Hand-over after the visit to the customer's plant.

They make components and small electronic goods on their own lines. They want to add a folding camera quadcopter, with obstacle sensing, for beginners who fly at home and in the garden. They will make the aircraft's own pieces and buy standard components in. Plan for 100,000 a year.

What they need:

- Flying mass under 250 g, battery included, because their markets set a legal line there.
- Folded, it goes into a pouch of 145 x 100 x 75 mm. Open, with the rotors turning, it stays within 320 mm in length and in width.
- It folds by hand with no loose pieces, and the arms stay where they are put, open or folded.
- Children will push on the arms. An open arm must take 10 N at its rotor, pushed against its end stop, without harm.
- Up to 15 minutes of flight on a charge, and lift of at least 1.5 times the weight at the battery's nominal voltage.
- Their battery approvals cover a single 3.7 V lithium cell. The user takes the battery out by hand and charges it from a 5 V USB supply with the micro-USB B lead they already pack, within two hours.
- The pilot tilts the camera in flight from level to straight down, in no more than 2 s. On a flat floor the camera must stay clear at every angle.
- It holds its place indoors by itself, and notices a light-coloured wall ahead, behind or on either side from 0.35 m.
- At dusk a beginner can tell the nose from the tail.
- It obeys their 2.4 GHz handset and sends video to a phone by Wi-Fi.

Use is in dry, calm air, with rough landings. Worn or broken rotor blades should be changed at home with a small screwdriver.

The designer's answer:

**Mass and lift first**

The legal line is 250 g, but lift sets a lower one. A small outrunner with a 108 mm rotor should lift about 0.75 N at 12,000 rpm, an estimate to be tested. On a 3.7 V cell under load I expect 11,700 rpm, so four rotors give 4 x 0.75 x (11.7/12)² = 2.85 N. At 250 g that is only 1.16 times the weight. The 1.5 in the brief allows 194 g. I budget 150 g and allow 160 g once wires and glue are in, which gives 1.8.

Rotor size follows from endurance. Ideal hover power goes with one over the diameter, so 80 mm rotors would take 1.35 times the power. With 108 mm rotors the open aircraft measures 282 x 249 mm.

**Getting four arms into the pouch**

Each arm is 73.2 mm from hinge to motor, with a light ring 18.8 mm across at its end. If all four fold at one level, side by side, the second pair adds 38 mm to a folded width of 87 mm, and the pouch has 100. Folded end to end, even arms of only 58 mm need hinges 2 x 58 + 19 = 135 mm apart. With the knuckles that fills the pouch's 145 mm, and it puts the front hinges beside the camera.

So I use two levels. The rear arms sit 19.2 mm lower and fold forward first; the front arms fold backward over them. From an arm's underside to the top of its blades is 18.9 mm, which fixes the step. The folded rear blades then pass about 0.3 mm under the front arms. With the play in the hinges they can brush the arms, so before release the step must grow by that play; the pouch has the height. Folded size is 128 x 87 x 67 mm.

The high front arms carry legs 28.6 mm long; the tail stands on two feet under the belly.

**A hinge that holds itself**

Each arm turns 112° on a 3.8 mm post moulded on the lower body. A spigot of the top shell enters the same bore from above, and one screw clamps post and spigot end to end. The shell's shoulder leaves 0.15 mm of end play, so the screw doesn't set the friction. A stainless leaf spring presses into one of two notches in the knuckle, each 4° past its stop, so it pulls the arm onto the stop. I estimate 0.1 N m of hold; the motor's reaction is 0.007 N m at most.

The 10 N push gives 10 x 73.2 = 732 N mm. At the rear, where the stop bears 9 mm from the hinge, that is 81 N on the stop; the front stop ends about 7.5 mm out and takes 98 N. The ABS post carries 10 N less, and its bending isn't worked out yet. The rear neck is the arms' weakest section: two sides about 1.5 mm thick and 5.5 mm high. Just outside the stop they see 640 N mm, and 640 x 3.8 / 160 = 15 MPa. PC-ABS yields above 50, so the arms are PC-ABS. The sharp corners of arm and stop still need a test.

**Rotors**

A bought 1303 outrunner of 5,000 rpm per volt gives 1.9 mN m per ampere, so 3.5 A gives 6.7 mN m against about 6.4 needed at full speed. It drives the blades directly. Brushed motors would be simpler to control, but their brushes wear, and the motors are soldered in. The blades are PA6, which bends before it breaks. Each swings on one shoulder screw, so it folds along the arm and can be changed at home.

**Camera**

A servo in the body with a pushrod would add play and need room where the battery plugs in. I put a 2 g servo inside the head and clamp its output in the right cheek, so the head turns round its own servo. Two 5.2 mm journals carry the head. Even with its roughly 7 g hung 10 mm off the axis it needs 0.7 mN m; the servo gives 15. At 60° a second the full tilt takes 1.5 s. The bezel's corner swings at 14.5 mm round an axis 16 mm above the floor.

**Seeing walls**

Sensors on the body's sides would look into the rotors. A turret on the back puts the emitters at 59.3 mm, almost 12 mm above the highest rotor part. Four infrared emitters flash in turn. One receiver under a dome with a silvered cone hears all sides, which saves three receivers and their windows. A downward camera in the belly measures drift for holding position.

**Battery and electronics**

The cell is 22 x 62 x 13.5 mm, 2,000 mAh and 38 g, in a case with its own charge board and 2 mm of room to swell. The case slides in from the tail onto a two-pole plug and is held by a sprung tongue. A door in the belly would displace the video board and the downward camera. The cell lies well aft to balance the camera, and the centre of mass should fall within 5 mm of the rotors' middle.

The main board lies over the battery and holds the flight processor, radio and four motor controllers. The video board has its own place in the belly. Three motor wires and two light wires per arm leave the knuckle through a window beside the post and pass the hinge on the side toward which the arm folds, so folding slackens them. The camera's cables loop behind the tilt axis and stay slack when it looks down.

**Making it**

At 100,000 a year all 29 plastic shapes are injection moulded, mostly with walls of 1.0 to 1.1 mm and small drafts. Shells and housings are ABS, light guides and infrared windows PC. I keep undercuts out: only the lower body, for its front wall's holes, and the battery lid, for the gap under its latch, need a slide. The leaf springs, 400,000 a year, are stamped from strip of their own width. Motors, servo, cameras, cell, connectors and screws are bought.

**Putting it together**

Arms, camera head, top shell with its turret, and battery are built apart. On the lower body go the camera bracket and head, then the video board and its cables, then the main board, whose edge doesn't let the plugs past afterwards. Arms and springs drop in from above and the arm wires are soldered. Visor and top shell follow, closed by four hinge screws and two nose screws from below. Belly cover, blades and battery come last. Changing an arm means lifting the shell and unsoldering five wires; I accept that for a light hinge without connectors.

**Against the brief**

- Mass: met, 150 to 160 g. Bought parts with a listed mass make 68 g; the rest would have to weigh 182 g to reach 250.
- Pouch and open size: met, 128 x 87 x 67 mm in 145 x 100 x 75, and 282 x 249 mm in 320.
- Folding by hand, no loose pieces: met. Arms staying put: to be tested; the estimated 0.1 N m is about 1.4 N at the motor. Clearance lets an unloaded arm rock by a millimetre or so at the rotor.
- 10 N push: not shown until the posts are worked out; to be tested there and at the corners of the stops.
- Lift: 1.8 by calculation; to be tested.
- 15 minutes: to be tested. In hover each motor carries about 2 A, but at 2.3 V: 8,600 rpm needs 1.7 V, and 0.3 ohm of motor, bridge and wires takes 0.6 V. Four motors take 4 x 2 x 2.3 = 18.4 W, or 5 A from the cell. With at most 1.5 A for boards, servo and lights, 15 minutes use 1.6 Ah of the 2 Ah and leave nearly a fifth. The rotors' drag is an estimate, so the time has to be flown.
- Battery: single cell, removed by hand, micro-USB B: met; the tongue's life is to be tested. Two hours: to be tested; the cell's 7.4 Wh at 9 W is 49 minutes before losses and the slow end of the charge. That takes a supply that gives 1.8 A, which the customer has yet to confirm; at 0.5 A it is 3 hours, a miss.
- Tilt: met, 1.5 s of the 2 allowed. Floor clearance: missed. It is 1.5 mm with the arms hard down on their seats, but the weight on the front legs takes up the hinges' play, which can use up a millimetre or more of it. End play of 0.15 mm over the knuckle's 8 mm is 1.5 mm at a leg 80 mm out, which leaves next to nothing. Before release the front legs must grow by about 2 mm, which the model doesn't have yet. They then reach below the tail's feet, so the aircraft's stance and its heights above the floor have to be worked out with them; folded height grows to about 69 mm, or about 71 with the larger step between the arms, which still fits the pouch. Carpet will touch the lens ring; whether the customer counts it as floor is still to be asked.
- Holding position, and walls from 0.35 m: to be tested.
- Nose and tail at dusk: white lamps in the nose only, green rings on the arms; to be tested from behind and beside, since the model doesn't give the LEDs' colour or brightness yet.
- Handset and phone video: both radios are aboard; the links are to be tested.
- Blade change: met, one screw each; the screws are thread-locked, so a spare blade needs a new one with it.
- Rough landings: open. The load of a drop on the front legs and hinges has to be calculated, then tried.

Two more things to watch: the front blades may show in the corners of a wide picture (then it must be cropped or the lens be narrower), and the stop command only shuts the motor bridges. Pulling the battery is the one true disconnect, so the instructions must ask for it before a blade is touched.

design.py (build123d, millimetres) builds the pieces and their assembly, and ends with product, the parts list, where each made piece names the folder of its shop programs. Its other words: bodies: what moves as one, the first standing still; joins: how the copies of a body hold; joints: a tree, each at 0 in the pose drawn; stops: copies that meet at the end of a range; followers: pushed along until they touch; cables: drawn only; order: each copy with the way it comes from, and how far; show: about six seconds of the product at work; bends: pressed aside as the other moves; limbs: a latch, tab or flap that bends as part of its piece; yearly: how many are made in a year; spec: the ratings, loads, sizes and flows of such a product; drives: what moves each axis; tools: tool points with their payload; balances: it walks, flies, swims or balances. Part 1 of 3:

FILE: design.py
"""Folding camera quadcopter with obstacle turret. The nose points to -y;"right" is +x."""
import functools
import math

from build123d import *


# Mouldings and screws
WALL = 1.1  # shells and arms
THIN = 1.0  # covers, small housings and ribs
DRAFT = 1.0
FIT, PLAY = 0.2, 0.3  # clearance of moulded bores; gap between mouldings that pass each other
RIB_DRAFT = 0.6
SMALL, LARGE = 1.4, 1.7  # tapping screws
PILOT, LEAD_IN = 0.8, 0.3  # pilot hole over screw diameter; chamfer at its mouth
SMALL_CLEAR, LARGE_CLEAR = 1.6, 1.9
SMALL_SINK, LARGE_SINK = 3.0, 3.5  # counterbores
SMALL_BOSS, LARGE_BOSS = 3.2, 3.9
BOARD, MAIN_BOARD = 0.8, 1.0
SIDES = (1, -1)

# Arms: each in its own frame, origin on the hinge at the arm's underside, +x toward the motor
ARM_LENGTH, ARM_HEIGHT, ARM_EDGE = 73.2, 10.8, 1.3
NECK_LOW, NECK_HIGH = 3.4, 8.9
FOLD = 112
FRONT = dict(x=23.2, y=-37.0, z=28.6, sweep=-29, way=1, half=4.6, ramp=(10.6, 17), step=(7, 16.5))
REAR = dict(x=22.0, y=32.5, z=9.4, sweep=30, way=-1, half=3.9, ramp=(19.8, 25), step=(21.8, 14.8))
STEP_RUN = 3.5  # length of the slope from the neck up to the arm's top
KNUCKLE_R, HUB_R = 4.8, 2.9
NOTCH_R, NOTCH_DEPTH, NOTCH_PAST = 1.6, 0.8, 4  # detent notches with 45 degree edges, each a few degrees past its stop
WIRE_WINDOW, THROAT = 1.4, 2.2  # beside the hub; half width of the channel in the neck
PIVOT_D, PIVOT_DRAFT, PIVOT_SPIGOT, END_PLAY = 3.8, 0.55, 1.2, 0.15  # the greased knuckle turns on a post of the lower body and a spigot of the top shell, screwed end to end
HINGE_GRIP, HINGE_BOSS = 1.0, 5.2  # from the pad down to the screw's head; the boss whose shoulder keeps the knuckle down
HINGE_TOP = NECK_HIGH + END_PLAY
PIVOT_TOP = HINGE_TOP - PIVOT_SPIGOT
COVER_SCREWS = (30, ARM_LENGTH - 14)
DIMPLE = 2.3  # height of a cover's screw seat
POD_R, POD_HEIGHT, POD_ROOM_R = 9.0, 9.0, 7.85
DECK_LOW, DECK_HIGH = 5.5, 6.6
RING_R, RING_FLOOR, RING_LIP, RING_TOP = 9.4, 1.0, 9.1, 10.2
LIGHT_BOARD_R, LIGHT_BOARD_FLAT, LIGHT_R, LIGHT_ANGLE = 6.5, 5.7, 5.2, 62
LEAD_HOLE, LEAD_R = 3.4, 4.7  # way of the motor wires through the deck
LEG = [(0.5, 0.2, 7.0, 3.6), (-FRONT["z"], 0.8, 4.6, 2.6)]  # z, inner face, outer face, half width
LEG_CORE = 25.5

# Detent spring: a leaf that lies on a seat at each end. It presses with 10 N at a stop and 18 N between them, and holds an arm with 0.1 N m
LEAF_T, LEAF_WIDTH, LEAF_LONG, LEAF_SHORT = 0.3, 5.0, 19.3, 5.8
LEAF_SEAT, LEAF_PLAY, LEAF_KEEPER = 0.8, 0.1, 8.2  # length on each seat; play at each end; from the hinge to the rib that keeps it down
LEAF_ANGLE, LEAF_R, LEAF_FLAT, LEAF_PRELOAD, LEAF_Z = 50, 1.2, 0.5, 0.35, 3.7
LEAF_BUMP = (2 * LEAF_R + LEAF_T) * (1 - math.cos(math.radians(LEAF_ANGLE))) + LEAF_FLAT * math.sin(math.radians(LEAF_ANGLE))
LEAF_BACK = KNUCKLE_R - NOTCH_DEPTH - LEAF_PRELOAD + LEAF_BUMP + LEAF_T  # from the hinge axis

# Motors: origin on the mounting face
MOTOR_Z = DECK_HIGH + RING_FLOOR
BELL_R, BELL_LOW, BELL_TOP, BELL_PLATE = 8.4, 3.0, 7.8, 0.9
MOTOR_BASE_R, MOTOR_BASE, MOTOR_BOLT_R, MOTOR_SCREW = 6.3, 2.0, 4.5, 1.6
STATOR_R, STACK, TEETH, MAGNETS = 6.5, 3.0, 9, 12
SHAFT, BEARING_D, BEARING_W, TUBE_D, TUBE_TOP = 1.5, 4.0, 2.0, 5.0, 6.4
STUB_D, STUB_HEIGHT = 2.2, 3.5
BLADE_PIVOT, BLADE_POST, BLADE_THREAD = 4.8, 1.0, 1.8

# Blades: origin on the pivot. Rows: x, leading edge y and z, trailing edge y and z, thickness
BLADE_ROOT_R, BLADE_ROOT, BLADE_PIN, BLADE_EDGE = 2.7, 1.5, 2.2, 0.55
BLADE = [(1.6, 1.8, 0.8, -1.8, 0.7, 1.2), (6, 3.1, 1.5, -4.0, 0.1, 1.2), (10, 3.8, 2.0, -5.9, -0.4, 1.1), (14, 4.2, 2.1, -6.9, -1.0, 1.05),
         (19, 4.4, 2.1, -6.7, -1.2, 1.0), (27, 4.3, 2.1, -5.7, -0.7, 0.95), (35, 4.0, 2.0, -4.6, -0.2, 0.9), (43, 3.6, 1.9, -3.2, 0.3, 0.8), (49, 3.2, 1.7, -2.0, 0.6, 0.7)]
BLADE_CAMBER, BLADE_SECTIONS = 0.05, 17  # a rotor hovers at 8,600 rpm and lifts 0.75 N at 12,000
ROTOR_ANGLE = {"cw": 60, "ccw": 122}

# Top shell: right half of the plan at the front rim, and the roof's sections
RIM, WAIST_RIM, EAR_RIM, SHELL_DRAFT = 39.2, 33.3, 18.6, 1.5
NOSE = [(0, -77), (7, -76.7), (12.5, -75.7), (18.5, -73.1), (23.2, -69.6)]
SHOULDER = [(25.3, -62), (26.9, -53), (28.2, -43), (28.1, -35), (26.6, -27), (23.6, -20), (19.5, -13.5)]
TAIL = [(19.4, 10, 0), (17.2, 34, 0.1), (14.5, 36.8, 0.2), (0, 37.3, 0.2)]  # x, y, rake
RIM_LINE = [(-90, RIM), (-28, RIM), (-25, RIM + 0.5), (-12.3, RIM + 0.5), (-8.5, WAIST_RIM), (4.5, WAIST_RIM), (7.5, EAR_RIM), (60, EAR_RIM)]
# y, crown z, spine edge x z, valley x z, bulge, shoulder edge x z, side facet's foot x z
ROOF = [(-80, 42.8, 9.6, 42.5, 12.2, 42.2, 1.2, 19.8, 43.2, 21.6, 41.5), (-72, 45.0, 9.6, 44.6, 12.8, 44.0, 1.2, 21.3, 43.9, 23.2, 41.9),
        (-62, 47.2, 9.7, 46.6, 13.6, 45.2, 1.1, 22.8, 44.3, 25.3, 42.0), (-50, 49.3, 10.0, 48.5, 14.5, 46.4, 1.0, 24.3, 44.6, 27.2, 42.1),
        (-38, 50.5, 10.6, 49.6, 14.9, 47.1, 0.9, 25.0, 44.8, 28.1, 42.2), (-26, 51.0, 11.0, 50.1, 15.1, 47.6, 0.6, 23.2, 45.2, 26.2, 42.4),
        (-13, 51.0, 11.2, 50.0, 15.3, 47.9, 0.1, 18.0, 45.6, 20.0, 43.4), (0, 50.2, 11.0, 49.3, 15.0, 47.6, 0.1, 17.3, 45.3, 19.4, 42.9),
        (16, 48.4, 10.5, 47.6, 14.4, 46.2, 0.1, 16.7, 44.0, 18.8, 41.7), (32, 46.0, 10.0, 45.4, 13.6, 44.5, 0.1, 15.5, 42.5, 17.4, 40.3),
        (45, 43.7, 9.6, 43.2, 13.0, 42.4, 0.1, 14.8, 40.6, 16.6, 38.5)]
BROW = [(0, 42.3), (8, 42.2), (12.3, 42.2), (15.5, 43.2), (18.5, 43.6), (21, 42.3), (21.9, 40.8), (22.3, RIM)]  # x, z
EAR = [(12, 0.3), (28.8, 20), (28.8, 30.5), (25, 38.8), (12, 39.8)]
EAR_BAND, EAR_CROWN = 21.8, 23.5
HAUNCH = [(13, 12), (17, 23), (17, 30), (16, 35), (13, 35.5)]  # where the ear's slope would end inside the wall
HAUNCH_TOP = 28
TAIL_BOSS, TAIL_BOSS_D, TAIL_BOSS_TOP = (10.5, 31), 7.2, 46.7
TAIL_LEDGE, TAIL_LEDGE_TOP = [(12.6, 31), (15.2, 31), (15.2, 33.6), (13.6, 35.2), (12.6, 35.2)], 45
NOSE_FACET = [(-65.6, 46.9, 7.4), (-66.4, 45.9, 7.9), (-77.5, 42.8, 11.8)]  # y, z, half width
SIDE_VENTS, TOP_VENTS = (14.5, 17.5, 20.5), (-8, -4.8, -1.6, 1.6, 4.8, 8)
BUTTON_Y, BUTTON_D, BUTTON_TOP, BUTTON_SLOPE, BUTTON_SEAT = -43, 9.9, 50.1, 5.5, 47.6
BUTTON_TRAVEL = 0.25
BUTTON_FOAM, BUTTON_FLOAT = (10, 13, 1.5), 1.4  # foam washer, and the gap that it fills over the flange: it presses with a fifth of the switch's force
BUTTON_KEY, BUTTON_FLANGE = BUTTON_FOAM[1] / 2 + 0.7, 1.2
NOSE_SCREW, NOSE_BOSS_TOP = (21.5, -59), 38.2

# Lower body and belly cover
FLOOR, BILGE, CHIN, CHIN_EDGE, CHIN_END = 9.8, 12.6, 30.6, 34.3, -28.5
TUB = [(15.6, -50), (17.6, -48), (17.6, 37), (14.7, 40.9)]
LOWER_EAR = [(13, 5), (26.6, 19.4), (27.6, 31), (24.2, 38.6), (13, 39.9)]
STOP_LUG = [(22, 32.5), (25.8, 33.2), (28.3, 39.6), (27.2, 41.8), (24.4, 41.8), (18.5, 38.6)]  # stops the open rear arm 9 from its hinge
LOWER_LINE = [(-90, RIM), (6.5, RIM), (9, EAR_RIM), (60, EAR_RIM)]
FOLD_STOP_Y = -18
BRACKET_FACE = -50.6
FLOOR_WINDOW = (-7.2, 1, -47, -42)  # for the belly's cables
BELLY, BELLY_PLAN = 3.8, [(11.5, -47.5), (15.4, -43.5), (15.4, 33.5), (11.5, 37.5)]
BELLY_SCREWS = [(s * 9, y) for s in SIDES for y in (-39.5, 16)]
COLLAR = 0.8  # depth to which a screw boss enters the piece that it locates
GUARD_Y = (21.5, 36)  # walls between the pack and the rear arms' wires
FOOT_X, FOOT_Y = 8.5, (24.5, 32)
DOWN_CAMERA_Y, DOWN_CAMERA_Z, DOWN_CAMERA, DOWN_CAMERA_HEIGHT = -36.5, 5.0, 6.0, 3.0

# Visor and headlights
VISOR_SET, VISOR_T, VISOR_END = 0.3, 2.2, -68.4
LAMP_POCKET = [(12.0, 40.9), (15.6, 42.0), (18.3, 42.4), (20.2, 41.4), (20.4, 37.6), (19, 35.8), (12.0, 35.8)]
CRESCENT = [(13.8, 38.0), (16.8, 38.0), (19.0, 40.0)]  # middle line of a light guide, x z
CRESCENT_W = 1.4
NOSE_BOARD_Y, NOSE_BOARD_HALF, NOSE_BOARD_Z, NOSE_BOARD_SCREW = -67, 18.5, (34.6, 42), (5.5, 38.3)

# Boards in the body
MAIN_Z, MAIN_HALF, MAIN_Y = 30.5, 16.4, (-47, 23.5)
MAIN_POSTS = [(s * 14.5, y) for s in SIDES for y in (-43, 4.8)]
BARO, FOAM = (-5, 2), (6, 3)
SWITCH_W, SWITCH_BODY, SWITCH_H = 6, 3.5, 4.3
VIDEO_Z, VIDEO_HALF, VIDEO_Y = 8.0, 11, (-30, 8)
RAIL_X = 8
VIDEO_SCREWS = [(RAIL_X, -18), (-RAIL_X, 4.5)]

# Where the wires end
PAD_PITCH, PAD_X, PAD_Y = 3.0, 10.9, (-25, 18.2)
ARM_PADS = [[(PAD_X, PAD_Y[0] - PAD_PITCH * k) for k in range(4)] + [(PAD_X + PAD_PITCH, PAD_Y[0] - 3 * PAD_PITCH)],  # front right: three phases, light + and -
            [(PAD_X + PAD_PITCH * (k - 2), PAD_Y[1]) for k in range(4)] + [(PAD_X + PAD_PITCH, PAD_Y[1] + PAD_PITCH)]]  # rear right
SOCKETS, SOCKET_HEIGHT = {"servo": (8.9, -43.6), "video": (-8.9, -43.6), "nose": (-8.9, -38.1), "turret": (11.6, -10.5)}, 2.9
RADIO_AERIAL, VIDEO_AERIAL = (-14.6, -1.8), (4, 6.2)
VIDEO_PADS, CAMERA_SOCKETS = [(-9.4 + 1.6 * k, -28) for k in range(3)], [(-2.2, -23.5), (6.5, -23.5)]
TURRET_PADS, NOSE_PADS = [(8.3, -20 - PAD_PITCH * k) for k in range(3)], [(-1.4, 40.2), (1.4, 40.2)]
CELL_PADS, LIGHT_PAD = [(1.2, -26), (5.4, -26), (-5, -25.9)], (-3.2, 1.4)
WIRE_LANE = 2.17  # beside the arm covers' bosses
CELL_WIRE, PHASE_WIRE, THIN_WIRE, FLAT_CABLE = 2.3, 0.9, 0.5, 0.2  # AWG 18 in silicone; AWG 26 and AWG 30 in thin fluoropolymer
WIRE_PITCH, SERVICE_Y = PHASE_WIRE + 0.05, 18  # phase wires side by side; the far end of the turret lead's service loop
RELIEF_W, RELIEF_H = 2.4, 2.2  # soft adhesive over the arm wires' solder joints
HEAD_SLOT = (-9.7, -5.9, -3.5, 3.5)  # passes the flat cable's 6.6 wide end and the servo's 5 x 2.8 plug
SERVO_LEAD_Y, FLAT_CABLE_Y = 0.3, -1.3

# Battery
PACK_HALF, PACK_Y, PACK_LOW, PACK_SEAM, PACK_TOP = 12.7, (-34.5, 49.5), 11.6, 24.6, 29.4
BAY_PLAY, GUIDE_PLAY, PACK_LEAD = 0.2, 0.1, 1.0  # in the mouth; at the ribs that steer the socket onto the plug; chamfer of the nose
PACK_KEY = 2.5  # the lid's long edges are bevelled, and so is the mouth: upside down the pack doesn't enter
CELL, CELL_Y, TAPE = (22, 62, 13.5), 16.8, 0.3  # so far aft, the cell brings the centre of mass within 5 of the middle of the rotors
CHARGE_Z, CHARGE_HALF, CHARGE_Y, CHARGE_PEG = 20.4, 11.3, (-33.3, -16), (9.3, -24.2)
BULKHEAD_GAP = (-2.2, 7)  # x of the way for the cell's leads
PLUG_X, PLUG_W, PLUG_PITCH, PLUG_Y, PLUG_PIN = 5.5, 9, 5, -37.8, 1.5
USB_X, USB_W = -5.8, 8.4
LATCH_ROOT, LATCH_END, LATCH_HALF, LATCH_T, LATCH_GAP = 26, 45, 7, 1.4, 3.0  # a tongue over the closed lid, which is its stop; about 5 N free the pack
LATCH_TOP = PACK_TOP + LATCH_GAP + LATCH_T
BARB_Y, BARB = 36.7, 1.2
TAIL_TAB = (8, 2)  # half width and height of the tray's tab in the lid's tail wall
WELD_RIDGE = 0.3

# Camera: frame on the tilt axis, y up, z along the lens
TILT_Y, TILT_Z = -65, 16
HEAD_FRONT = [(0, 12, 10, 10), (7.3, 11.85, 9.85, 9.85), (10.1, 9.6, 8.4, 9.2)]  # z, half width, top, bottom
HEAD_BACK = [(0, 12, 10, 10), (-7.5, 11.85, 9.85, 9.85), (-12, 11.7, 4.9, 4.9)]
HEAD_CORNER = 2.6
HEAD_SCREWS = [(-7, 6.7), (7, -6.7)]
DISC_R, DISC_X, JOURNAL_D, JOURNAL_X = 6, 13.6, 5.2, 15
CHEEK_X, CHEEK_HALF, CHEEK_FRONT, CHEEK_BACK = (13.9, 19.3), 7.8, 6.2, 7.0
DOME_R, DOME = 5.2, 1.7
CHEEK_SCREW, CHEEK_PEG, PEG_D = (16.7, 4.2), (16.7, -5.7), 1.6
BRACKET_SCREW, BRACKET_TOP, BRACKET_HALF = (10.8, 9.6), 13, 13.6
EAR_SCREW = (BRACKET_SCREW[0], -4.6)  # the lower pair takes a knock from below
FRONT_CAMERA, HEAD_SEAT = 8.0, -2.0  # the module's square body; where the head's screws bear
CAMERA_WINDOW = (-10.5, 7, -2.0, 6.5)  # x and y of the cable window
BEZEL_R, BEZEL, LENS_FACE_R, BARREL_D, LENS_D = 8.5, 2.3, 6.8, 7.0, 5.0
SERVO_X, SERVO_HALF, SERVO_Z = (-4.6, 10.6), 3.1, (-10.6, 3.2)
SERVO_SHAFT, SERVO_FLATS, SERVO_END = 3.0, 2.0, 18
CLAMP_GAP = 0.2  # by which the right cheek cap stands off, so that its screw draws it onto the servo's flats

# Turret. Rows: y, half width, half width of the top, top z, height of the flank on which the flat top stands
TURRET = [(-33.3, 12.3, 7.6, 64.6, 0.1), (-13.5, 12.7, 8.3, 64.8, 0.9), (-2.6, 12.0, 7.2, 63.5, 0.5)]
TURRET_FLANK = 1.3
TURRET_LOW, TURRET_SEAM, TURRET_PAD = 54, 59.3, 51.6
TURRET_SCREWS = [(s * 4.6, -22) for s in SIDES]
TURRET_PEGS = [(s * 4.8, -15.4) for s in SIDES]
WELL_HALF, WELL_Y = 4.1, (-17.7, -8.4)  # the receiver's own dark room
TURRET_WIRE_Y, TURRET_WIRE_HOLE = -16, 5  # passes the lead's plug
TURRET_BOARD_Z, TURRET_BOARD_HALF, TURRET_BOARD_Y = 57.6, 10.4, (-30.6, -4.4)
PEDESTAL_Y = (TURRET_WIRE_Y + TURRET_SCREWS[0][1]) / 2
RECEIVER_Y, RECEIVER_R, SIDE_EYE_Y, EYE_D, WINDOW_LIP = -13.5, 2.9, -11, 2.6, 1.5
RECEIVER_LENS = 1.0  # the IRM-H6xxT's lens lies so far behind the middle of its case, and stands on the dome's axis


def tan(degrees):
    return math.tan(math.radians(degrees))


def turned(u, v, degrees):
    a = math.radians(degrees)
    return u * math.cos(a) - v * math.sin(a), u * math.sin(a) + v * math.cos(a)


def on_arm(arm, u, v, fold=0):
    """Plan position of a point of a right arm."""
    x, y = turned(u, v, arm["sweep"] + arm["way"] * fold)
    return arm["x"] + x, arm["y"] + y


def both(half):
    """A closed outline from its right half, which runs toward +y."""
    return list(half) + [(-x, y) for x, y in reversed(half) if x]


def inset(points, by):
    """An anticlockwise outline, moved inward."""
    out = []
    for a, b, c in zip(points[-1:] + points[:-1], points, points[1:] + points[:1]):
        p, q = (Vector(b) - Vector(a)).normalized(), (Vector(c) - Vector(b)).normalized()
        way = (p + q) * (by / (1 + p.dot(q)))
        out.append((b[0] - way.Y, b[1] + way.X))
    return out


def ring(points, z):
    return Wire.make_polygon([(x, y, z) for x, y in points])


def stack(*wires):
    return Solid.make_loft(list(wires), ruled=True)


def tapered(points, tip, root, draft=RIB_DRAFT):
    """A rib or pocket along z that has this outline at its tip and widens toward its root."""
    return stack(ring(points, tip), ring(inset(points, -abs(root - tip) * tan(draft)), root))


def block(x0, x1, y0, y1, tip, root, draft=RIB_DRAFT):
    (x0, x1), (y0, y1) = sorted((x0, x1)), sorted((y0, y1))
    return tapered([(x0, y0), (x1, y0), (x1, y1), (x0, y1)], tip, root, draft)


def pin(at, d, tip, root, draft=RIB_DRAFT):
    """A boss or hole along z, d across at its tip and widening toward its root."""
    base, length = Plane((*at, tip), z_dir=(0, 0, root - tip)), abs(root - tip)
    return Solid.make_cone(d / 2, d / 2 + length * tan(draft), length, base) if draft else Solid.make_cylinder(d / 2, length, base)


def bore(at, d, mouth, floor, draft=0):
    """A hole along z, d across at its mouth, where it has a lead-in."""
    way = math.copysign(1, floor - mouth)
    return pin(at, d, mouth, floor, -draft).fuse(pin(at, d - 0.1, mouth + way * (LEAD_IN + 0.1), mouth, 35))


def peg(at, d, tip, root, draft=0):
    """A pivot or dowel along z, d across at its root, with a lead-in at its tip."""
    land = tip + math.copysign(LEAD_IN, root - tip)
    d -= 2 * abs(root - land) * tan(draft)
    return pin(at, d, land, root, draft).fuse(pin(at, d - 2 * LEAD_IN * tan(30), tip, land, 30))


def rod(start, way, d, length):
    return Solid.make_cylinder(d / 2, length, Plane(start, z_dir=way))


def across(profile, x0=-60, x1=60):
    """A side profile (y, z), drawn out along x."""
    return Solid.extrude(Face(Wire.make_polygon([(x0, y, z) for y, z in profile])), (x1 - x0, 0, 0))


def along(profile, y0, y1):
    """A front profile (x, z), drawn out along y."""
    return Solid.extrude(Face(Wire.make_polygon([(x, y0, z) for x, z in profile])), (0, y1 - y0, 0))


def pair(shape):
    return [shape, shape.mirror(Plane.YZ)]


def evenly(rows, count):
    """Rows at even steps of their first number, on curves that never overshoot the given ones."""
    steps = [b[0] - a[0] for a, b in zip(rows, rows[1:])]
    rates = [[(v - u) / h for u, v in zip(a, b)] for a, b, h in zip(rows, rows[1:], steps)]
    slopes = [rates[0], *([2 * p * q / (p + q) if p * q > 0 else 0 for p, q in zip(a, b)] for a, b in zip(rates, rates[1:])), rates[-1]]
    out = []
    for i in range(count):
        s = rows[0][0] + i * sum(steps) / (count - 1)
        k = max(j for j in range(len(steps)) if j == 0 or rows[j][0] <= s)
        t, h = (s - rows[k][0]) / steps[k], steps[k]
        out.append([(1 + 2 * t) * (1 - t) ** 2 * a + t * (1 - t) ** 2 * h * p + t * t * (3 - 2 * t) * b + t * t * (t - 1) * h * q
                    for a, b, p, q in zip(rows[k], rows[k + 1], slopes[k], slopes[k + 1])])
    return out


# ---------------------------------------------------------------- body

def plan(z, by=0.0, nose_back=0.0):
    """The body's outline at height z, set in by so much."""
    half = [(x, y + nose_back) for x, y in NOSE] + SHOULDER + [(x, y + rake * (RIM - z)) for x, y, rake in TAIL]
    raw = both(half)
    points = [Vector(x, y, z) for x, y in inset(raw, by)]
    n, s = len(NOSE) - 1, len(NOSE) + len(SHOULDER) - 1
    steps = lambda run: [sum(math.dist(a, b) for a, b in zip(run[:k], run[1:k + 1])) for k in range(len(run))]
    nose = Edge.make_spline(points[-n:] + points[:n + 1], parameters=steps(both(NOSE)[-n:] + NOSE))
    side = Edge.make_spline(points[n:s + 1], parameters=steps(NOSE[-1:] + SHOULDER))
    tail = points[s:len(points) - s + 1]
    return Wire([nose, side, *(Edge.make_line(a, b) for a, b in zip(tail, tail[1:])), side.mirror(Plane.YZ)])


def roof_section(row, wall):
    y, crown, x1, z1, x2, z2, bulge, x3, z3, x4, z4 = row
    at = lambda x, z: Vector(x, y, z - 1.08 * wall)
    spine, valley, edge, foot = at(x1, z1), at(x2 - 0.15 * wall, z2), at(x3 - 0.45 * wall, z3), at(x4 - 0.45 * wall, z4)
    top = (valley + edge) / 2 + Vector(z2 - z3, 0, x3 - x2).normalized() * bulge
    foot += (foot - edge) * (4 / (x4 - x3))
    keel = Vector(foot.X, y, 5)
    half = [Edge.make_line(spine, valley), Edge.make_three_point_arc(valley, top, edge), Edge.make_line(edge, foot), Edge.make_line(foot, keel)]
    flip = lambda p: Vector(-p.X, p.Y, p.Z)
    return Wire([Edge.make_three_point_arc(flip(spine), at(0, crown), spine), *half, Edge.make_line(keel, flip(keel)), *(e.mirror(Plane.YZ) for e in reversed(half))])


def nose_facet(wall):
    """What the flat facet takes off the spine above the visor."""
    cut = lambda y, z, half: Wire.make_polygon([(-half, y, z), (half, y, z), (half + 1.5, y, z + 3), (-half - 1.5, y, z + 3)])
    return stack(*(cut(y, z - 0.9 * wall, half) for y, z, half in NOSE_FACET))


@functools.cache
def shell_form(wall):
    """The top shell's outer body, or what lies so far inside it."""
    low, high = EAR_RIM - 2 - wall, 55
    sides = stack(*(plan(z, wall + (z - RIM) * tan(SHELL_DRAFT)) for z in (low, high)))
    roof = Solid.make_loft([roof_section(row, wall) for row in evenly(ROOF, 21)]).cut(nose_facet(wall))
    ear = stack(ring(inset(EAR, wall - 0.04), low + 0.5), ring(inset(EAR, wall + 0.1), EAR_BAND - 0.45 * wall),
                ring(inset(EAR, 2 + 0.6 * wall), EAR_CROWN - wall), ring(inset(HAUNCH, 0.3 * wall), HAUNCH_TOP - wall))
    return (sides & roof).fuse(*pair(ear))


def brow_prism(by, foot):
    """The visor's outline seen from the front, drawn out along y."""
    top = [Vector(x - by * x / BROW[-1][0], -90, z - by * (z > RIM)) for x, z in reversed(BROW)]
    top += [Vector(-p.X, p.Y, p.Z) for p in reversed(top[:-1])]
    corner = Vector(BROW[-1][0] - 1.7 - by, -90, foot)
    rest = [top[-1], Vector(-corner.X, -90, foot), corner, top[0]]
    return Solid.extrude(Face(Wire([Edge.make_spline(top), *(Edge.make_line(a, b) for a, b in zip(rest, rest[1:]))])), (0, 90 + NOSE_BOARD_Y + 0.6, 0))


def under_shell():
    """All that lies below the top shell's rim, brow and battery lintel."""
    half, top, latch = PACK_HALF + BAY_PLAY, PACK_TOP + PLAY, LATCH_HALF + PLAY
    key = PACK_KEY - PLAY * math.sqrt(2) + PLAY + BAY_PLAY
    mouth = [(half + 0.2, EAR_RIM - 1), (half, top - key), (half - key, top), (latch + 0.1, top), (latch, LATCH_TOP + PLAY)]
    return [across(RIM_LINE + [(60, -10), (-90, -10)]), brow_prism(0, CHIN_EDGE), along(both(mouth), 30, 60)]


def oval(x, y, wide, long, tip, root, draft=DRAFT):
    """A round-cornered pad or pocket along z."""
    with BuildPart(mode=Mode.PRIVATE) as pad:
        with BuildSketch(Plane((x, y, tip), x_dir=(1, 0, 0), z_dir=(0, 0, root - tip))):
            RectangleRounded(wide, long, min(wide, long) * 0.3)
        extrude(amount=abs(root - tip), taper=-draft)
    return pad.part


def make_top_shell():
    inside = shell_form(WALL / 2)
    hinges = [((a["x"], a["y"]), a["z"]) for a in (FRONT, REAR)]
    with BuildPart() as shell:
        add(shell_form(0))
        add(shell_form(WALL), mode=Mode.SUBTRACT)
        add(under_shell(), mode=Mode.SUBTRACT)
        # bosses for the hinge and nose screws
        for arm in (FRONT, REAR):
            z = arm["z"] + HINGE_TOP
            for angle, lift in ((75, 0), (155, 0.8)):  # gussets, on the side that the wires leave free; the first also keeps the knuckle down
                gusset = Pos(arm["x"], arm["y"]) * Rot(0, 0, -arm["way"] * angle) * block(1.2, 4.6, -0.6, 0.6, z + lift, z + 14, 0.55)
                add(pair((gusset & inside).solid()))
        for at, d, z in [(at, HINGE_BOSS, z + HINGE_TOP) for at, z in hinges] + [(NOSE_SCREW, LARGE_BOSS, NOSE_BOSS_TOP)]:
            add(pair((pin(at, d, z, z + 14) & inside).solid()))
        add([s for at, z in hinges for s in pair(peg(at, PIVOT_D - 0.1, z + PIVOT_TOP, z + HINGE_TOP + 0.3, PIVOT_DRAFT))])  # these spigots locate the shell
        for at, z in [(at, z + PIVOT_TOP) for at, z in hinges] + [(NOSE_SCREW, NOSE_BOSS_TOP)]:
            add(pair((bore(at, LARGE * PILOT, z, z + 14) & shell_form(WALL)).solid()), mode=Mode.SUBTRACT)
        # ribs that keep the detent springs and the pack down
        for arm in (FRONT, REAR):
            x, y = arm["x"] - LEAF_BACK, arm["y"] - LEAF_KEEPER
            add(pair((block(x - 1.4, x + 0.9, y, y + 1.2, arm["z"] + LEAF_Z + LEAF_WIDTH + FIT, 52, 0.55) & inside).solid()))
        add(pair((block(LATCH_HALF + 1.4, LATCH_HALF + 2.6, LATCH_ROOT + 1.5, LATCH_ROOT + 8, PACK_TOP + PLAY, 52, 0.55) & inside).solid()))
        # button collar and key
        add(pin((0, BUTTON_Y), BUTTON_D + 2.3, BUTTON_SEAT, 52) & inside)
        add(block(-0.6, 0.6, BUTTON_Y + BUTTON_KEY, BUTTON_Y + BUTTON_KEY + 2.3, BUTTON_SEAT - BUTTON_FLOAT - 2, 52) & inside)
        add(pin((0, BUTTON_Y), BUTTON_D + 0.3, BUTTON_SEAT - 0.5, 53), mode=Mode.SUBTRACT)
        # turret pad
        add(oval(0, PEDESTAL_Y, 15.4, 15.4, TURRET_PAD, TURRET_PAD - 1.7, 10))
        add([pin(at, LARGE_BOSS + 0.4, TURRET_PAD - 2.6, TURRET_PAD - 1) for at in TURRET_SCREWS])
        add([pin(at, LARGE_CLEAR, 45, 55, 0) for at in TURRET_SCREWS] + [pin((0, TURRET_WIRE_Y), TURRET_WIRE_HOLE, 47, 55)], mode=Mode.SUBTRACT)
        add([pin(at, PEG_D + FIT / 2, 47, 55, 0) for at in TURRET_PEGS], mode=Mode.SUBTRACT)
        # round tail bosses with a ledge behind each, and vents
        add(pair(tapered(TAIL_LEDGE, TAIL_LEDGE_TOP, TAIL_LEDGE_TOP - 4, 3).cut(inside).solid()))
        add(pair(pin(TAIL_BOSS, TAIL_BOSS_D, TAIL_BOSS_TOP, TAIL_BOSS_TOP - 5, 6).cut(inside).solid()))
        add(pair(pin(TAIL_BOSS, TAIL_BOSS_D - 2.6, TAIL_BOSS_TOP - 0.6, TAIL_BOSS_TOP + 0.5, 20)), mode=Mode.SUBTRACT)
        for y in SIDE_VENTS:
            add(pair(block(14.9, 16.7, y - 0.55, y + 0.55, 40, 50, 0)), mode=Mode.SUBTRACT)
        add([block(x - 0.5, x + 0.5, 21.5, 26.5, 43, 52, 0) for x in TOP_VENTS], mode=Mode.SUBTRACT)
    return shell.part


def ahead():
    """What lies before the end of the chin."""
    return across([(-95, CHIN - 5), (CHIN_END - 5 * tan(3), CHIN - 5), (CHIN_END + 15 * tan(3), CHIN + 15), (-95, CHIN + 15)], -50, 50)


def tub_outline(z, wall):
    return ring(inset(both(TUB), wall - (z - BILGE) * tan(DRAFT)), z)


@functools.cache
def tub_form(wall):
    return stack(ring(inset(both(TUB), 1.6 + 0.5 * wall), FLOOR + wall), tub_outline(BILGE + 0.3 * wall, wall), tub_outline(RIM + 1 + wall, wall))


@functools.cache
def lower_form(wall):
    """The lower body's outer body (tub, chin and rear ears), or what lies so far inside it."""
    chin = stack(plan(CHIN + wall, 3 + 0.5 * wall, 2.4), plan(CHIN_EDGE + 0.4 * wall, 0.7 + wall), plan(RIM + 0.5 + wall, 0.2 + wall)) & ahead()
    ear = stack(ring(inset(LOWER_EAR, wall), FLOOR + wall), ring(inset(LOWER_EAR, wall - 0.5), EAR_RIM + 0.5 + wall))
    return tub_form(wall).fuse(chin, *pair(ear)).clean()


def over_lower():
    """All that lies above the lower body's rim: with the arm slots, whose ends are the stops, and the visor's and the pack's openings."""
    half = PACK_HALF + BAY_PLAY
    front = [on_arm(FRONT, 0, -FRONT["half"]), on_arm(FRONT, 22, -FRONT["half"]), (42, -20), (FRONT["x"] - 2, -20)]
    rear = [on_arm(REAR, 0, -REAR["half"], FOLD), on_arm(REAR, 23, -REAR["half"], FOLD), (42, 9.5), on_arm(REAR, 22, REAR["half"]), on_arm(REAR, 0, REAR["half"])]
    slots = [(tapered(front, CHIN + WALL, RIM + 2, DRAFT) & ahead()).solid(), tapered(rear, REAR["z"] + NECK_LOW - PLAY, EAR_RIM + 2, DRAFT)]
    x = BROW[-1][0]
    visor = along([(1.7 - x, CHIN_EDGE), (x - 1.7, CHIN_EDGE), (x, RIM), (x, RIM + 1), (-x, RIM + 1), (-x, RIM)], -90, NOSE_BOARD_Y + 0.6)
    return [across(LOWER_LINE + [(60, 70), (-90, 70)]), *pair(slots[0]), *pair(slots[1]), visor, block(-half, half, 30, 60, PACK_LOW - 0.1, EAR_RIM + 1, DRAFT)]


def front_wall_holes(more=0.0):
    """The bracket's screw holes and the camera's cable window, formed by a slide."""
    x0, x1, low, high = CAMERA_WINDOW
    window = [(x0 - more, TILT_Z + low - more), (x1 + more, TILT_Z + low - more), (x1 + more, TILT_Z + high + more), (x0 - more, TILT_Z + high + more)]
    return [along(window, BRACKET_FACE - 1, BRACKET_FACE + 3)] + pair(rod((BRACKET_SCREW[0], BRACKET_FACE - 1, TILT_Z + BRACKET_SCREW[1]), (0, 1, 0), SMALL_CLEAR + 2 * more, 4))


def ear_pilots():
    """The pilot holes of the bracket's lower screws, formed by the same slide."""
    return pair(Plane((EAR_SCREW[0], BRACKET_FACE, TILT_Z + EAR_SCREW[1]), z_dir=(0, 1, 0)) * bore((0, 0), SMALL * PILOT, 0, 4.6))


def make_lower_body():
    inside, floor, bay = lower_form(WALL / 2), FLOOR + WALL, PACK_HALF + BAY_PLAY
    within = lambda shape: (shape & tub_form(WALL / 2)).solid()
    ear = (EAR_SCREW[0] - SMALL_BOSS / 2, EAR_SCREW[0] + SMALL_BOSS / 2)
    with BuildPart() as body:
        add(lower_form(0))
        add(block(-BRACKET_HALF - 1, BRACKET_HALF + 1, BRACKET_FACE, BRACKET_FACE + 1, BILGE + 0.8, CHIN + 0.3, 0))  # flat seat of the camera bracket
        add(pair(block(*ear, BRACKET_FACE, BRACKET_FACE + 2.6, FLOOR, BILGE + 1, 0)))  # pads and bosses of its lower screws
        add(pair(tapered(STOP_LUG, FLOOR, EAR_RIM + 1, DRAFT)))
        add(lower_form(WALL), mode=Mode.SUBTRACT)
        add(pair(block(ear[0] + 0.1, ear[1] - 0.1, BRACKET_FACE + 1.3, BRACKET_FACE + 5.5, TILT_Z + EAR_SCREW[1] + SMALL_BOSS / 2, floor - 0.3)))
        x, _ = on_arm(FRONT, FOLD_STOP_Y - FRONT["y"], FRONT["half"], FOLD)
        stop = block(TUB[1][0] - 0.2, x - 0.1, FOLD_STOP_Y + 0.5, FOLD_STOP_Y + 2, CHIN - 6, RIM + 0.3, 0.55)
        add(pair((stop & along([(16, CHIN - 7), (x + 1, CHIN - 1), (x + 1, RIM + 1), (16, RIM + 1)], -30, 0)).solid()))  # the folded front arm's stop
        for arm, ground in ((FRONT, CHIN + WALL), (REAR, floor)):
            at, top, side = (arm["x"], arm["y"]), arm["z"] + LEAF_Z + LEAF_WIDTH, -arm["way"] * arm["half"]
            brace = [on_arm(arm, u, side + v) for u, v in ((2, -2.4), (10, -2.4), (10, 2.4), (2, 2.4))]  # behind the open arm's stop
            add(pair((tapered(brace, top + 0.2, ground - 0.3) & inside).cut(pin(at, 2 * (KNUCKLE_R + PLAY), ground - 1, top + 1)).solid()))
            # the detent spring's two seats, each with a ledge under it and a wall at its end
            back, tail, tip = arm["x"] - LEAF_BACK, arm["y"] - LEAF_LONG, arm["y"] + LEAF_SHORT
            behind = back - (1.1 if arm is FRONT else 1.8)
            seats = [(back - 1.6, back + 1.2, tail - 1.6, tail + LEAF_SEAT), (behind, back + 0.8, tip - LEAF_SEAT, tip + 3.4)]
            add([s for seat in seats for s in pair((block(*seat, top, ground - 0.3) & inside).solid())])
            if arm is REAR:  # floor ribs under the arm's sweep: they tie the far seat to the ear's wall and the hinge pad
                ribs = [(back + 1.8, arm["x"] + 6, tail + 5.4, tail + 6.6), (back + 0.8, back + 3, tail - 0.5, arm["y"] - LARGE_SINK / 2 - 0.5)]
                add([s for rib in ribs for s in pair((block(*rib, arm["z"] + NECK_LOW - PLAY - 0.1, ground - 0.3) & inside).solid())])
            add(pair(block(back, back + 1.4, tail - LEAF_PLAY, tip + LEAF_PLAY, top - LEAF_WIDTH, top + 1, 0.55)), mode=Mode.SUBTRACT)
        add(over_lower(), mode=Mode.SUBTRACT)
        add(front_wall_holes() + ear_pilots(), mode=Mode.SUBTRACT)
        # cross member between the rear hinge pads, where the bay leaves no room for a bulkhead: a sill, two keel ribs under it, and a strap beside the pack
        x, y = REAR["x"] - KNUCKLE_R + 1.5, REAR["y"]
        add(block(-x, x, y - 3, y + 3, PACK_LOW - 0.1, floor - 0.3))
        keel = along(both([(10, BELLY + 1.8), (13.6, FLOOR + 0.3)]), y - 4, y + 4)
        add([(block(-15, 15, y + dy, y + dy + THIN, BELLY + 1.8, FLOOR + 0.3) & keel).solid() for dy in (-2.6, 0)])
        add(pair(block(bay + 0.5, x + 0.8, y - 2.6, y + 2.6, REAR["z"] + NECK_LOW - PLAY - 0.1, floor)))
        # walls that keep the rear arms' wires out of the bay and carry the main board's tail
        add(pair(block(bay + 0.15, bay + 0.15 + THIN, *GUARD_Y, MAIN_Z, floor - 0.3, 0.55)))
        add(pair(within(block(bay + 0.2, bay + 0.2 + 1.5, GUARD_Y[1] - 1, TUB[-1][1] - 0.7, EAR_RIM - FIT, floor - 0.3))))  # ties each wall to the mouth's jamb
        # hinge pads with their pivot posts
        for arm, ground in ((FRONT, CHIN + WALL), (REAR, floor)):
            at, pad = (arm["x"], arm["y"]), arm["z"] + NECK_LOW
            add(pair((pin(at, 2 * KNUCKLE_R - 1, pad, ground - 0.3) & lower_form(0.2)).solid()))
            add(pair(peg(at, PIVOT_D, arm["z"] + PIVOT_TOP, pad - PLAY, PIVOT_DRAFT)))
            add(pair(pin(at, LARGE_SINK, pad - HINGE_GRIP, ground - 3)) + pair(pin(at, LARGE_CLEAR, pad - HINGE_GRIP, arm["z"] + NECK_HIGH, PIVOT_DRAFT)), mode=Mode.SUBTRACT)
        # nose screws
        add(pair((pin(NOSE_SCREW, LARGE_SINK + 2, NOSE_BOSS_TOP, CHIN) & inside).solid()))
        add(pair(pin(NOSE_SCREW, LARGE_SINK, NOSE_BOSS_TOP - 1.3, CHIN - 1)) + pair(pin(NOSE_SCREW, LARGE_CLEAR, CHIN, NOSE_BOSS_TOP + 1, 0)), mode=Mode.SUBTRACT)
        # slotted ribs for the nose board
        rib = block(10, 11, NOSE_BOARD_Y - 1.5, NOSE_BOARD_Y + BOARD + 1.8, NOSE_BOARD_Z[0] + 3, CHIN + 0.7)
        add(pair(rib.cut(block(9, 12, NOSE_BOARD_Y - 0.1, NOSE_BOARD_Y + BOARD + 0.1, NOSE_BOARD_Z[0], RIM)).solid()))
        # main board posts, cored from both ends
        for x, y in MAIN_POSTS:
            half = SMALL_BOSS / 2 - 0.2
            add(within(block(x - math.copysign(half, x), math.copysign(19, x), y - half, y + half, MAIN_Z, FLOOR, 0.55)))
            add([bore((x, y), SMALL * PILOT, MAIN_Z, MAIN_Z - 4.5), pin((x, y), 1.3, MAIN_Z - 6, FLOOR - 1, 0.55)], mode=Mode.SUBTRACT)
        # battery bay: rails, side ribs, end stops, and a rib behind the plug
        add(pair(block(RAIL_X - 0.5, RAIL_X + 0.5, PACK_Y[0], TUB[-1][1] - 1.7, PACK_LOW - 0.1, floor - 0.3)))
        for x, y in ((PACK_HALF + GUIDE_PLAY, -27), (bay + 0.15, -12)):
            add(pair(within(tapered([(x, y), (19, y), (19, y + 1.4), (x + 0.5, y + 1.4), (x, y + 0.6)], PACK_SEAM, FLOOR, 0.55))))
        add(pair(within(block(10.8, 19, PACK_Y[0] - 1.05, PACK_Y[0] - 0.1, PACK_SEAM - 5, FLOOR, 0.55))))
        add(pair(block(10.6, 10.6 + WALL, PACK_Y[0] - 7, PACK_Y[0] - 0.1, PACK_SEAM - 6, floor - 0.3, 0.55)))
        add(block(PLUG_X - 0.5, PLUG_X + 0.5, PLUG_Y - 8, PLUG_Y - 3.15, PACK_SEAM - 0.5, floor - 0.3, 0.55))
        # bosses for the video board and the belly cover, and the cable window
        for at in VIDEO_SCREWS:
            add([pin(at, SMALL_BOSS, VIDEO_Z, FLOOR + 0.3), pin(at, SMALL_BOSS, PACK_LOW - 0.1, floor - 0.3)])
        add([pin(at, SMALL_BOSS, BELLY + DIMPLE, FLOOR + 0.3) for at in BELLY_SCREWS])
        add([bore(at, SMALL * PILOT, z, PACK_LOW) for places, z in ((VIDEO_SCREWS, VIDEO_Z), (BELLY_SCREWS, BELLY + DIMPLE)) for at in places], mode=Mode.SUBTRACT)
        add(block(*FLOOR_WINDOW, FLOOR - 1, floor + 0.2, 0), mode=Mode.SUBTRACT)
        # square pocket of the downward camera, cored from above, with a notch for its flat cable
        square = lambda half, tip, root: block(-half, half, DOWN_CAMERA_Y - half, DOWN_CAMERA_Y + half, tip, root)
        half, seat = (DOWN_CAMERA + FIT) / 2, DOWN_CAMERA_Z + DOWN_CAMERA_HEIGHT
        add(square(half + THIN, seat - 1.5, FLOOR + 0.3))
        add([square(half, seat, DOWN_CAMERA_Z), square(half, seat + THIN, floor + 0.2), block(-2, 2, DOWN_CAMERA_Y, DOWN_CAMERA_Y + 5, seat - 0.3, DOWN_CAMERA_Z)], mode=Mode.SUBTRACT)
    return body.part


def belly_form(wall):
    outline = both(BELLY_PLAN)
    rise = FLOOR - BELLY
    return stack(ring(inset(outline, 2.9 + 0.55 * wall), BELLY + wall), ring(inset(outline, 1.16 * wall - 2.9 * wall / rise), FLOOR + wall))


def make_belly_cover():
    with BuildPart() as cover:
        add(belly_form(0))
        add(belly_form(THIN), mode=Mode.SUBTRACT)
        for side in SIDES:
            add(oval(side * FOOT_X, sum(FOOT_Y) / 2, 1.6, FOOT_Y[1] - FOOT_Y[0] - 1, 0, BELLY + 0.3, 3))
        add([pin(at, SMALL_SINK + 1.9, BELLY + DIMPLE, BELLY + 0.5) for at in BELLY_SCREWS])
        for at in (BELLY_SCREWS[0], BELLY_SCREWS[-1]):  # two opposite seats have collars, which locate the cover on the body's bosses
            add(pin(at, SMALL_BOSS + 2, BELLY + DIMPLE + COLLAR, BELLY + 0.5))
            add(pin(at, SMALL_BOSS + FIT / 2, BELLY + DIMPLE, FLOOR, 5), mode=Mode.SUBTRACT)
        add([pin(at, SMALL_SINK, BELLY + DIMPLE - THIN, BELLY - 1) for at in BELLY_SCREWS], mode=Mode.SUBTRACT)
        add([pin(at, SMALL_CLEAR, BELLY, FLOOR, 0) for at in BELLY_SCREWS], mode=Mode.SUBTRACT)
        with BuildSketch(Plane.XY.offset(BELLY)):  # lens hole and vents
            with Locations((0, DOWN_CAMERA_Y)):
                Circle(2.3)
            with Locations((0, sum(VIDEO_Y) / 2)), GridLocations(3, 10, 7, 3):
                SlotOverall(7, 1.2, rotation=90)
        extrude(amount=THIN, mode=Mode.SUBTRACT)
    return cover.part


def make_power_button():
    """Origin on top of its flange. It stands on the switch, so no tolerance can hold the switch down or add to its travel."""
    flange = BUTTON_SEAT - BUTTON_FLOAT
    switch_top = MAIN_Z + MAIN_BOARD + SWITCH_H - flange
    slope = Plane((0, 0, BUTTON_TOP - flange)).rotated((BUTTON_SLOPE, 0, 0))
    with BuildPart() as button:
        add(pin((0, 0), BUTTON_D - 0.1, 5, -0.5))
        split(bisect_by=slope, keep=Keep.BOTTOM)
        with BuildSketch():  # flange, forked round the shell's key
            Circle(BUTTON_FOAM[1] / 2)
            with Locations((0, BUTTON_KEY)):
                Rectangle(4, 3.6)
            with Locations((0, BUTTON_KEY - PLAY)):
                Rectangle(1.2 + 2 * FIT, 4, align=(Align.CENTER, Align.MIN), mode=Mode.SUBTRACT)
        extrude(amount=-BUTTON_FLANGE)
        add(pin((0, 0), BUTTON_D - 2.5, 2.3, -2), mode=Mode.SUBTRACT)
        add([block(-1.6, 1.6, -WALL / 2, WALL / 2, switch_top, 2.6, 0.55), block(-WALL / 2, WALL / 2, -1.6, 1.6, switch_top, 2.6, 0.55)])  # cross stem
        with BuildSketch(slope):  # finger ring
            Circle(3.2)
            Circle(2.4, mode=Mode.SUBTRACT)
        extrude(amount=-0.2, taper=20, mode=Mode.SUBTRACT)
    return button.part


def make_button_foam():
    bore_d, outer_d, thickness = BUTTON_FOAM
    with BuildPart() as washer:
        add(pin((0, 0), outer_d, 0, thickness, 0))
        Hole(bore_d / 2)
    return washer.part


# ---------------------------------------------------------------- visor

@functools.cache
def behind_nose(by):
    """All that lies so far behind the nose's outline."""
    return Solid.extrude(Face(plan(RIM, by)).translate((0, 0, -12)), (0, 0, 24))


def front_outline(draw):
    return Solid.extrude(Plane.XZ.offset(90) * draw.face(), (0, 90 + NOSE_BOARD_Y + 0.5, 0))


def crescent(more):
    with BuildSketch(mode=Mode.PRIVATE) as shape:
        SlotArc(Edge.make_three_point_arc(*CRESCENT), CRESCENT_W + 2 * more)
    return front_outline(shape.sketch)


def rounded_outline(points, radius):
    with BuildSketch(mode=Mode.PRIVATE) as shape:
        Polygon(*points, align=None)
        fillet(shape.vertices(), radius)
    return front_outline(shape.sketch)


def make_visor():
    x, z = NOSE_BOARD_SCREW
    with BuildPart() as visor:
        add(brow_prism(FIT / 2, CHIN_EDGE + FIT / 2))
        add(behind_nose(VISOR_SET), mode=Mode.INTERSECT)
        add([behind_nose(VISOR_SET + VISOR_T), block(-30, 30, VISOR_END, -50, 30, 50, 0)], mode=Mode.SUBTRACT)
        add(rounded_outline([(-9.8, 36.4), (9.8, 36.4), (9.8, 41.1), (-9.8, 41.1)], 0.6).cut(behind_nose(VISOR_SET + 0.6)), mode=Mode.SUBTRACT)  # sunk panel
        add(pair(rounded_outline(LAMP_POCKET[::-1], 1.2).cut(behind_nose(VISOR_SET + 1)).solid()), mode=Mode.SUBTRACT)
        add(pair(crescent(0)), mode=Mode.SUBTRACT)
        for side in SIDES:  # bosses for the nose board
            seat = Plane((side * x, NOSE_BOARD_Y, z), z_dir=(0, -1, 0))
            add(seat * pin((0, 0), SMALL_BOSS, 0, 8.1))
            add(seat * bore((0, 0), SMALL * PILOT, 0, 6.5), mode=Mode.SUBTRACT)
    return visor.part


@functools.cache
def make_headlight_right():
    back = VISOR_SET + VISOR_T
    with BuildPart() as guide:
        add((crescent(-FIT / 2) & behind_nose(VISOR_SET + 0.5)).cut(behind_nose(back + 0.5)))
        add((crescent(0.7) & behind_nose(back + 0.03)).cut(behind_nose(back + 1.1)))  # flange
    return guide.part


def mirrored(piece, plane=Plane.YZ):
    with BuildPart() as other:
        add(piece)
        mirror(about=plane, mode=Mode.REPLACE)
    return other.part


def make_headlight_left():
    return mirrored(make_headlight_right())


# ---------------------------------------------------------------- arms

def underside(arm, lift=0.0):
    """The arm's lower edge seen from the side, as (x, z)."""
    a, b = arm["ramp"]
    shift = lift * math.tan(math.atan2(NECK_LOW, b - a) / 2)
    return [(-25, NECK_LOW + lift), (a + shift, NECK_LOW + lift), (b + shift, lift), (ARM_LENGTH + 30, lift)]


def below_arm(arm, lift=0.0):
    return along(underside(arm, lift) + [(ARM_LENGTH + 30, -50), (-25, -50)], -30, 30)


def above_neck(arm, drop=0.0):
    """What is taken off the arm's top at the neck; its slanted step follows the shell's edge."""
    near, far = arm["step"]
    rise = ARM_HEIGHT - NECK_HIGH
    side = lambda u, y: Wire.make_polygon([(-20, y, NECK_HIGH - drop), (u + 0.6 * drop, y, NECK_HIGH - drop),
                                           (u + 0.6 * drop + 2 * STEP_RUN, y, NECK_HIGH + 2 * rise - drop), (-20, y, NECK_HIGH + 2 * rise - drop)])
    return stack(side(near - (far - near) / 2, -2 * arm["half"]), side(far + (far - near) / 2, 2 * arm["half"]))


def beam(half, low, high, edge, x0, x1):
    with BuildPart(mode=Mode.PRIVATE) as bar:
        with BuildSketch(Plane.YZ.offset(x0)) as section:
            lean = lambda z: half - z * tan(DRAFT)
            Polygon((-lean(low), low), (lean(low), low), (lean(high), high), (-lean(high), high), align=None)
            fillet(section.vertices().group_by(Axis.Y)[-1], edge)
        extrude(amount=x1 - x0)
    return bar.part

def channel_plan(arm, start, narrow, wide):
    """The channel seen from below: narrow in the neck, where the arm needs thick sides."""
    side = [(start, narrow), (arm["ramp"][0] - 1, narrow), (arm["ramp"][1] + 1, wide), (ARM_LENGTH, wide)]
    return [(u, -v) for u, v in side] + side[::-1]


def pod_places(radius, angles):
    return [(ARM_LENGTH + x, y) for x, y in (turned(radius, 0, a) for a in angles)]


MOTOR_BOLTS = (0, 120, 240)


def build_arm(arm):
    pod, half = (ARM_LENGTH, 0), arm["half"]
    with BuildPart() as link:
        add(beam(half, 0, ARM_HEIGHT, ARM_EDGE, 0, ARM_LENGTH - 4))
        add(above_neck(arm), mode=Mode.SUBTRACT)
        add(pin((0, 0), 2 * KNUCKLE_R, NECK_HIGH, NECK_LOW, 0.55))
        add(pin(pod, 2 * POD_R - 0.2, POD_HEIGHT, 0, 0.7))
        add(below_arm(arm), mode=Mode.SUBTRACT)
        add([pin(pod, 2 * RING_R + 0.2, POD_HEIGHT, ARM_HEIGHT + 1), pin(pod, 2 * POD_ROOM_R, DECK_HIGH, ARM_HEIGHT)], mode=Mode.SUBTRACT)  # seat of the light ring
        # wire channel, open from below
        channel = beam(half - WALL, -1, ARM_HEIGHT - WALL, 0.6, HUB_R, ARM_LENGTH - RING_R - 1.2).cut(above_neck(arm, WALL))
        channel &= block(HUB_R + 0.05, ARM_LENGTH - RING_R - 1.4, -half, half, ARM_HEIGHT, -2)
        channel &= tapered(channel_plan(arm, 0, THROAT, half - WALL + 0.1), ARM_HEIGHT, -2)
        add([channel, beam(half - WALL, -1, DECK_LOW, 0.5, ARM_LENGTH - 13, ARM_LENGTH), pin(pod, 2 * POD_ROOM_R, DECK_LOW, -1)], mode=Mode.SUBTRACT)
        add(bore((0, 0), PIVOT_D + FIT, NECK_LOW, ARM_HEIGHT, PIVOT_DRAFT), mode=Mode.SUBTRACT)
        add(block(HUB_R + 0.1, HUB_R + WIRE_WINDOW + 0.1, -THROAT, THROAT, NECK_HIGH - 1.9, ARM_HEIGHT, 0), mode=Mode.SUBTRACT)
        for fold in (-NOTCH_PAST, FOLD + NOTCH_PAST):  # detent notches, open and folded
            at = turned(KNUCKLE_R - NOTCH_DEPTH + NOTCH_R, 0, 180 - arm["sweep"] - arm["way"] * fold)
            add(pin(at, 2 * NOTCH_R - 0.08, NECK_LOW - 0.5, NECK_HIGH + 0.5, 0.55), mode=Mode.SUBTRACT)
        # cover bosses, pins over the light board, and the deck's holes
        for u in COVER_SCREWS:
            add(pin((u, 0), SMALL_BOSS, DIMPLE, ARM_HEIGHT - 0.5))
            add(bore((u, 0), SMALL * PILOT, DIMPLE, ARM_HEIGHT - WALL), mode=Mode.SUBTRACT)
        add([pin(at, 1.3, THIN + BOARD + FIT / 2, DECK_LOW + 0.3) for at in pod_places(LIGHT_BOARD_R - 0.9, (36, -36, 150, -150))])
        holes = [(at, MOTOR_SCREW + 0.2) for at in pod_places(MOTOR_BOLT_R, MOTOR_BOLTS)] + [(pod, 3.8), ((ARM_LENGTH - LEAD_R - 0.3, 0), LEAD_HOLE)]
        holes += [(at, 2.2) for at in pod_places(LIGHT_R, (LIGHT_ANGLE, -LIGHT_ANGLE))]
        add([pin(at, d, DECK_LOW - 0.2, DECK_HIGH + 0.2, 0) for at, d in holes], mode=Mode.SUBTRACT)
    return link.part


def leg_section(share, wall=0.0):
    z, inner, outer, half = (a + (b - a) * share for a, b in zip(*LEG))
    with BuildSketch(Plane.XY.offset(z), mode=Mode.PRIVATE) as section:
        with Locations((ARM_LENGTH + (inner + outer) / 2, 0)):
            RectangleRounded(outer - inner - 2 * wall, 2 * (half - wall), 1.3 - 0.8 * wall)
    return section.sketch.face().outer_wire()


def keyed_disc(play):
    """The light board's outline, with the flat that clocks it."""
    with BuildSketch(mode=Mode.PRIVATE) as disc:
        Circle(LIGHT_BOARD_R + play)
        with Locations((LIGHT_BOARD_FLAT + play, 0)):
            Rectangle(2, 2 * LIGHT_BOARD_R, align=(Align.MIN, Align.CENTER), mode=Mode.SUBTRACT)
    return disc.sketch


def build_cover(arm):
    half, pod = arm["half"] - WALL - 0.15, (ARM_LENGTH, 0)
    with BuildPart() as cover:
        with BuildSketch():
            Polygon(*channel_plan(arm, KNUCKLE_R + 0.4, THROAT - 0.1, half), align=None)
        extrude(amount=NECK_LOW + THIN)
        add(below_arm(arm, THIN), mode=Mode.INTERSECT)
        add(below_arm(arm), mode=Mode.SUBTRACT)
        # spigot round the light board: it reaches the deck, and carries knocks on the leg into the pod
        add(pin(pod, 2 * POD_ROOM_R - FIT, DECK_LOW, 0))
        add([pin(pod, 2 * LIGHT_BOARD_R + FIT, THIN + BOARD, DECK_LOW + 1), block(ARM_LENGTH - POD_R, ARM_LENGTH, -half, half, THIN + BOARD, DECK_LOW + 1)], mode=Mode.SUBTRACT)
        with BuildSketch(Plane((*pod, THIN))):
            add(keyed_disc(FIT / 2))
        extrude(amount=BOARD, mode=Mode.SUBTRACT)
        for u in COVER_SCREWS:  # sunk screw seats
            add(pin((u, 0), SMALL_SINK + 1.9, DIMPLE, 0.5))
            add([pin((u, 0), SMALL_SINK, DIMPLE - THIN, -1), pin((u, 0), SMALL_CLEAR, 0, 3, 0)], mode=Mode.SUBTRACT)
        if arm is FRONT:
            add(stack(leg_section(0), leg_section(1)))
            chamfer(cover.faces().sort_by(Axis.Z)[0].edges(), 0.4)
            add(stack(leg_section(-0.02, THIN), leg_section(LEG_CORE / FRONT["z"], THIN)), mode=Mode.SUBTRACT)
    return cover.part


@functools.cache
def make_front_arm_right():
    return build_arm(FRONT)


@functools.cache
def make_rear_arm_right():
    return build_arm(REAR)


def make_front_arm_left():
    return mirrored(make_front_arm_right(), Plane.XZ)


def make_rear_arm_left():
    return mirrored(make_rear_arm_right(), Plane.XZ)


def make_front_arm_cover():
    return build_cover(FRONT)


def make_rear_arm_cover():
    return build_cover(REAR)


def make_light_ring():
    """Origin under its floor, which the motor clamps to the pod's deck."""
    lip, top, skirt = RING_LIP - DECK_HIGH, RING_TOP - DECK_HIGH, POD_ROOM_R - FIT / 2
    with BuildPart() as light:
        with BuildSketch(Plane.XZ):
            Polygon((0, 0), (skirt - 0.05, 0), (skirt, lip), (RING_R, lip), (RING_R - 0.02, top - 0.4), (RING_R - 0.4, top),
                    (skirt - 1.05, top), (skirt - 1.15, RING_FLOOR), (0, RING_FLOOR), align=None)
        revolve(axis=Axis.Z)
        with BuildSketch():
            Circle(1.9)
            with PolarLocations(MOTOR_BOLT_R, len(MOTOR_BOLTS)):
                Circle(MOTOR_SCREW / 2 + 0.1)
            with Locations((-LEAD_R, 0)):
                Circle(LEAD_HOLE / 2)
        extrude(amount=RING_FLOOR, mode=Mode.SUBTRACT)
    return light.part


def make_detent_spring():
    """Back face on z = 0, the bump toward +z at x = 0, the long leg toward -x."""
    mid = LEAF_R + LEAF_T / 2
    s, c = math.sin(math.radians(LEAF_ANGLE)), math.cos(math.radians(LEAF_ANGLE))
    a = (mid * s, LEAF_T / 2 + LEAF_BUMP - mid * (1 - c))
    b = (a[0] + LEAF_FLAT * c, a[1] - LEAF_FLAT * s)
    foot = (b[0] + mid * s, LEAF_T / 2)
    left = lambda p: (-p[0], p[1])
    with BuildPart() as spring:
        with BuildSketch(Plane.XZ):
            with BuildLine() as line:
                Line((-LEAF_LONG, LEAF_T / 2), left(foot))
                RadiusArc(left(foot), left(b), -mid)
                Line(left(b), left(a))
                RadiusArc(left(a), a, mid)
                Line(a, b)
                RadiusArc(b, foot, -mid)
                Line(foot, (LEAF_SHORT, LEAF_T / 2))
            trace(line.edges(), LEAF_T)
        extrude(amount=LEAF_WIDTH / 2, both=True)
    return spring.part


# ---------------------------------------------------------------- rotors

def make_motor_base():
    with BuildPart() as base:
        Cylinder(MOTOR_BASE_R, MOTOR_BASE, align=(Align.CENTER, Align.CENTER, Align.MIN))
        Cylinder(TUBE_D / 2, TUBE_TOP, align=(Align.CENTER, Align.CENTER, Align.MIN))
        add([pin((0, 0), BEARING_D, -1, BEARING_W, 0), pin((0, 0), BEARING_D - 0.8, 0, TUBE_TOP, 0), pin((0, 0), BEARING_D, TUBE_TOP - BEARING_W, TUBE_TOP + 1, 0)], mode=Mode.SUBTRACT)
        with BuildSketch():
            with PolarLocations(MOTOR_BOLT_R, len(MOTOR_BOLTS)):
                Circle(MOTOR_SCREW / 2)
            with PolarLocations(MOTOR_BASE_R - 0.7, len(MOTOR_BOLTS), 60):  # air and lead openings
                Circle(2.4)
        extrude(amount=MOTOR_BASE, mode=Mode.SUBTRACT)
    return base.part
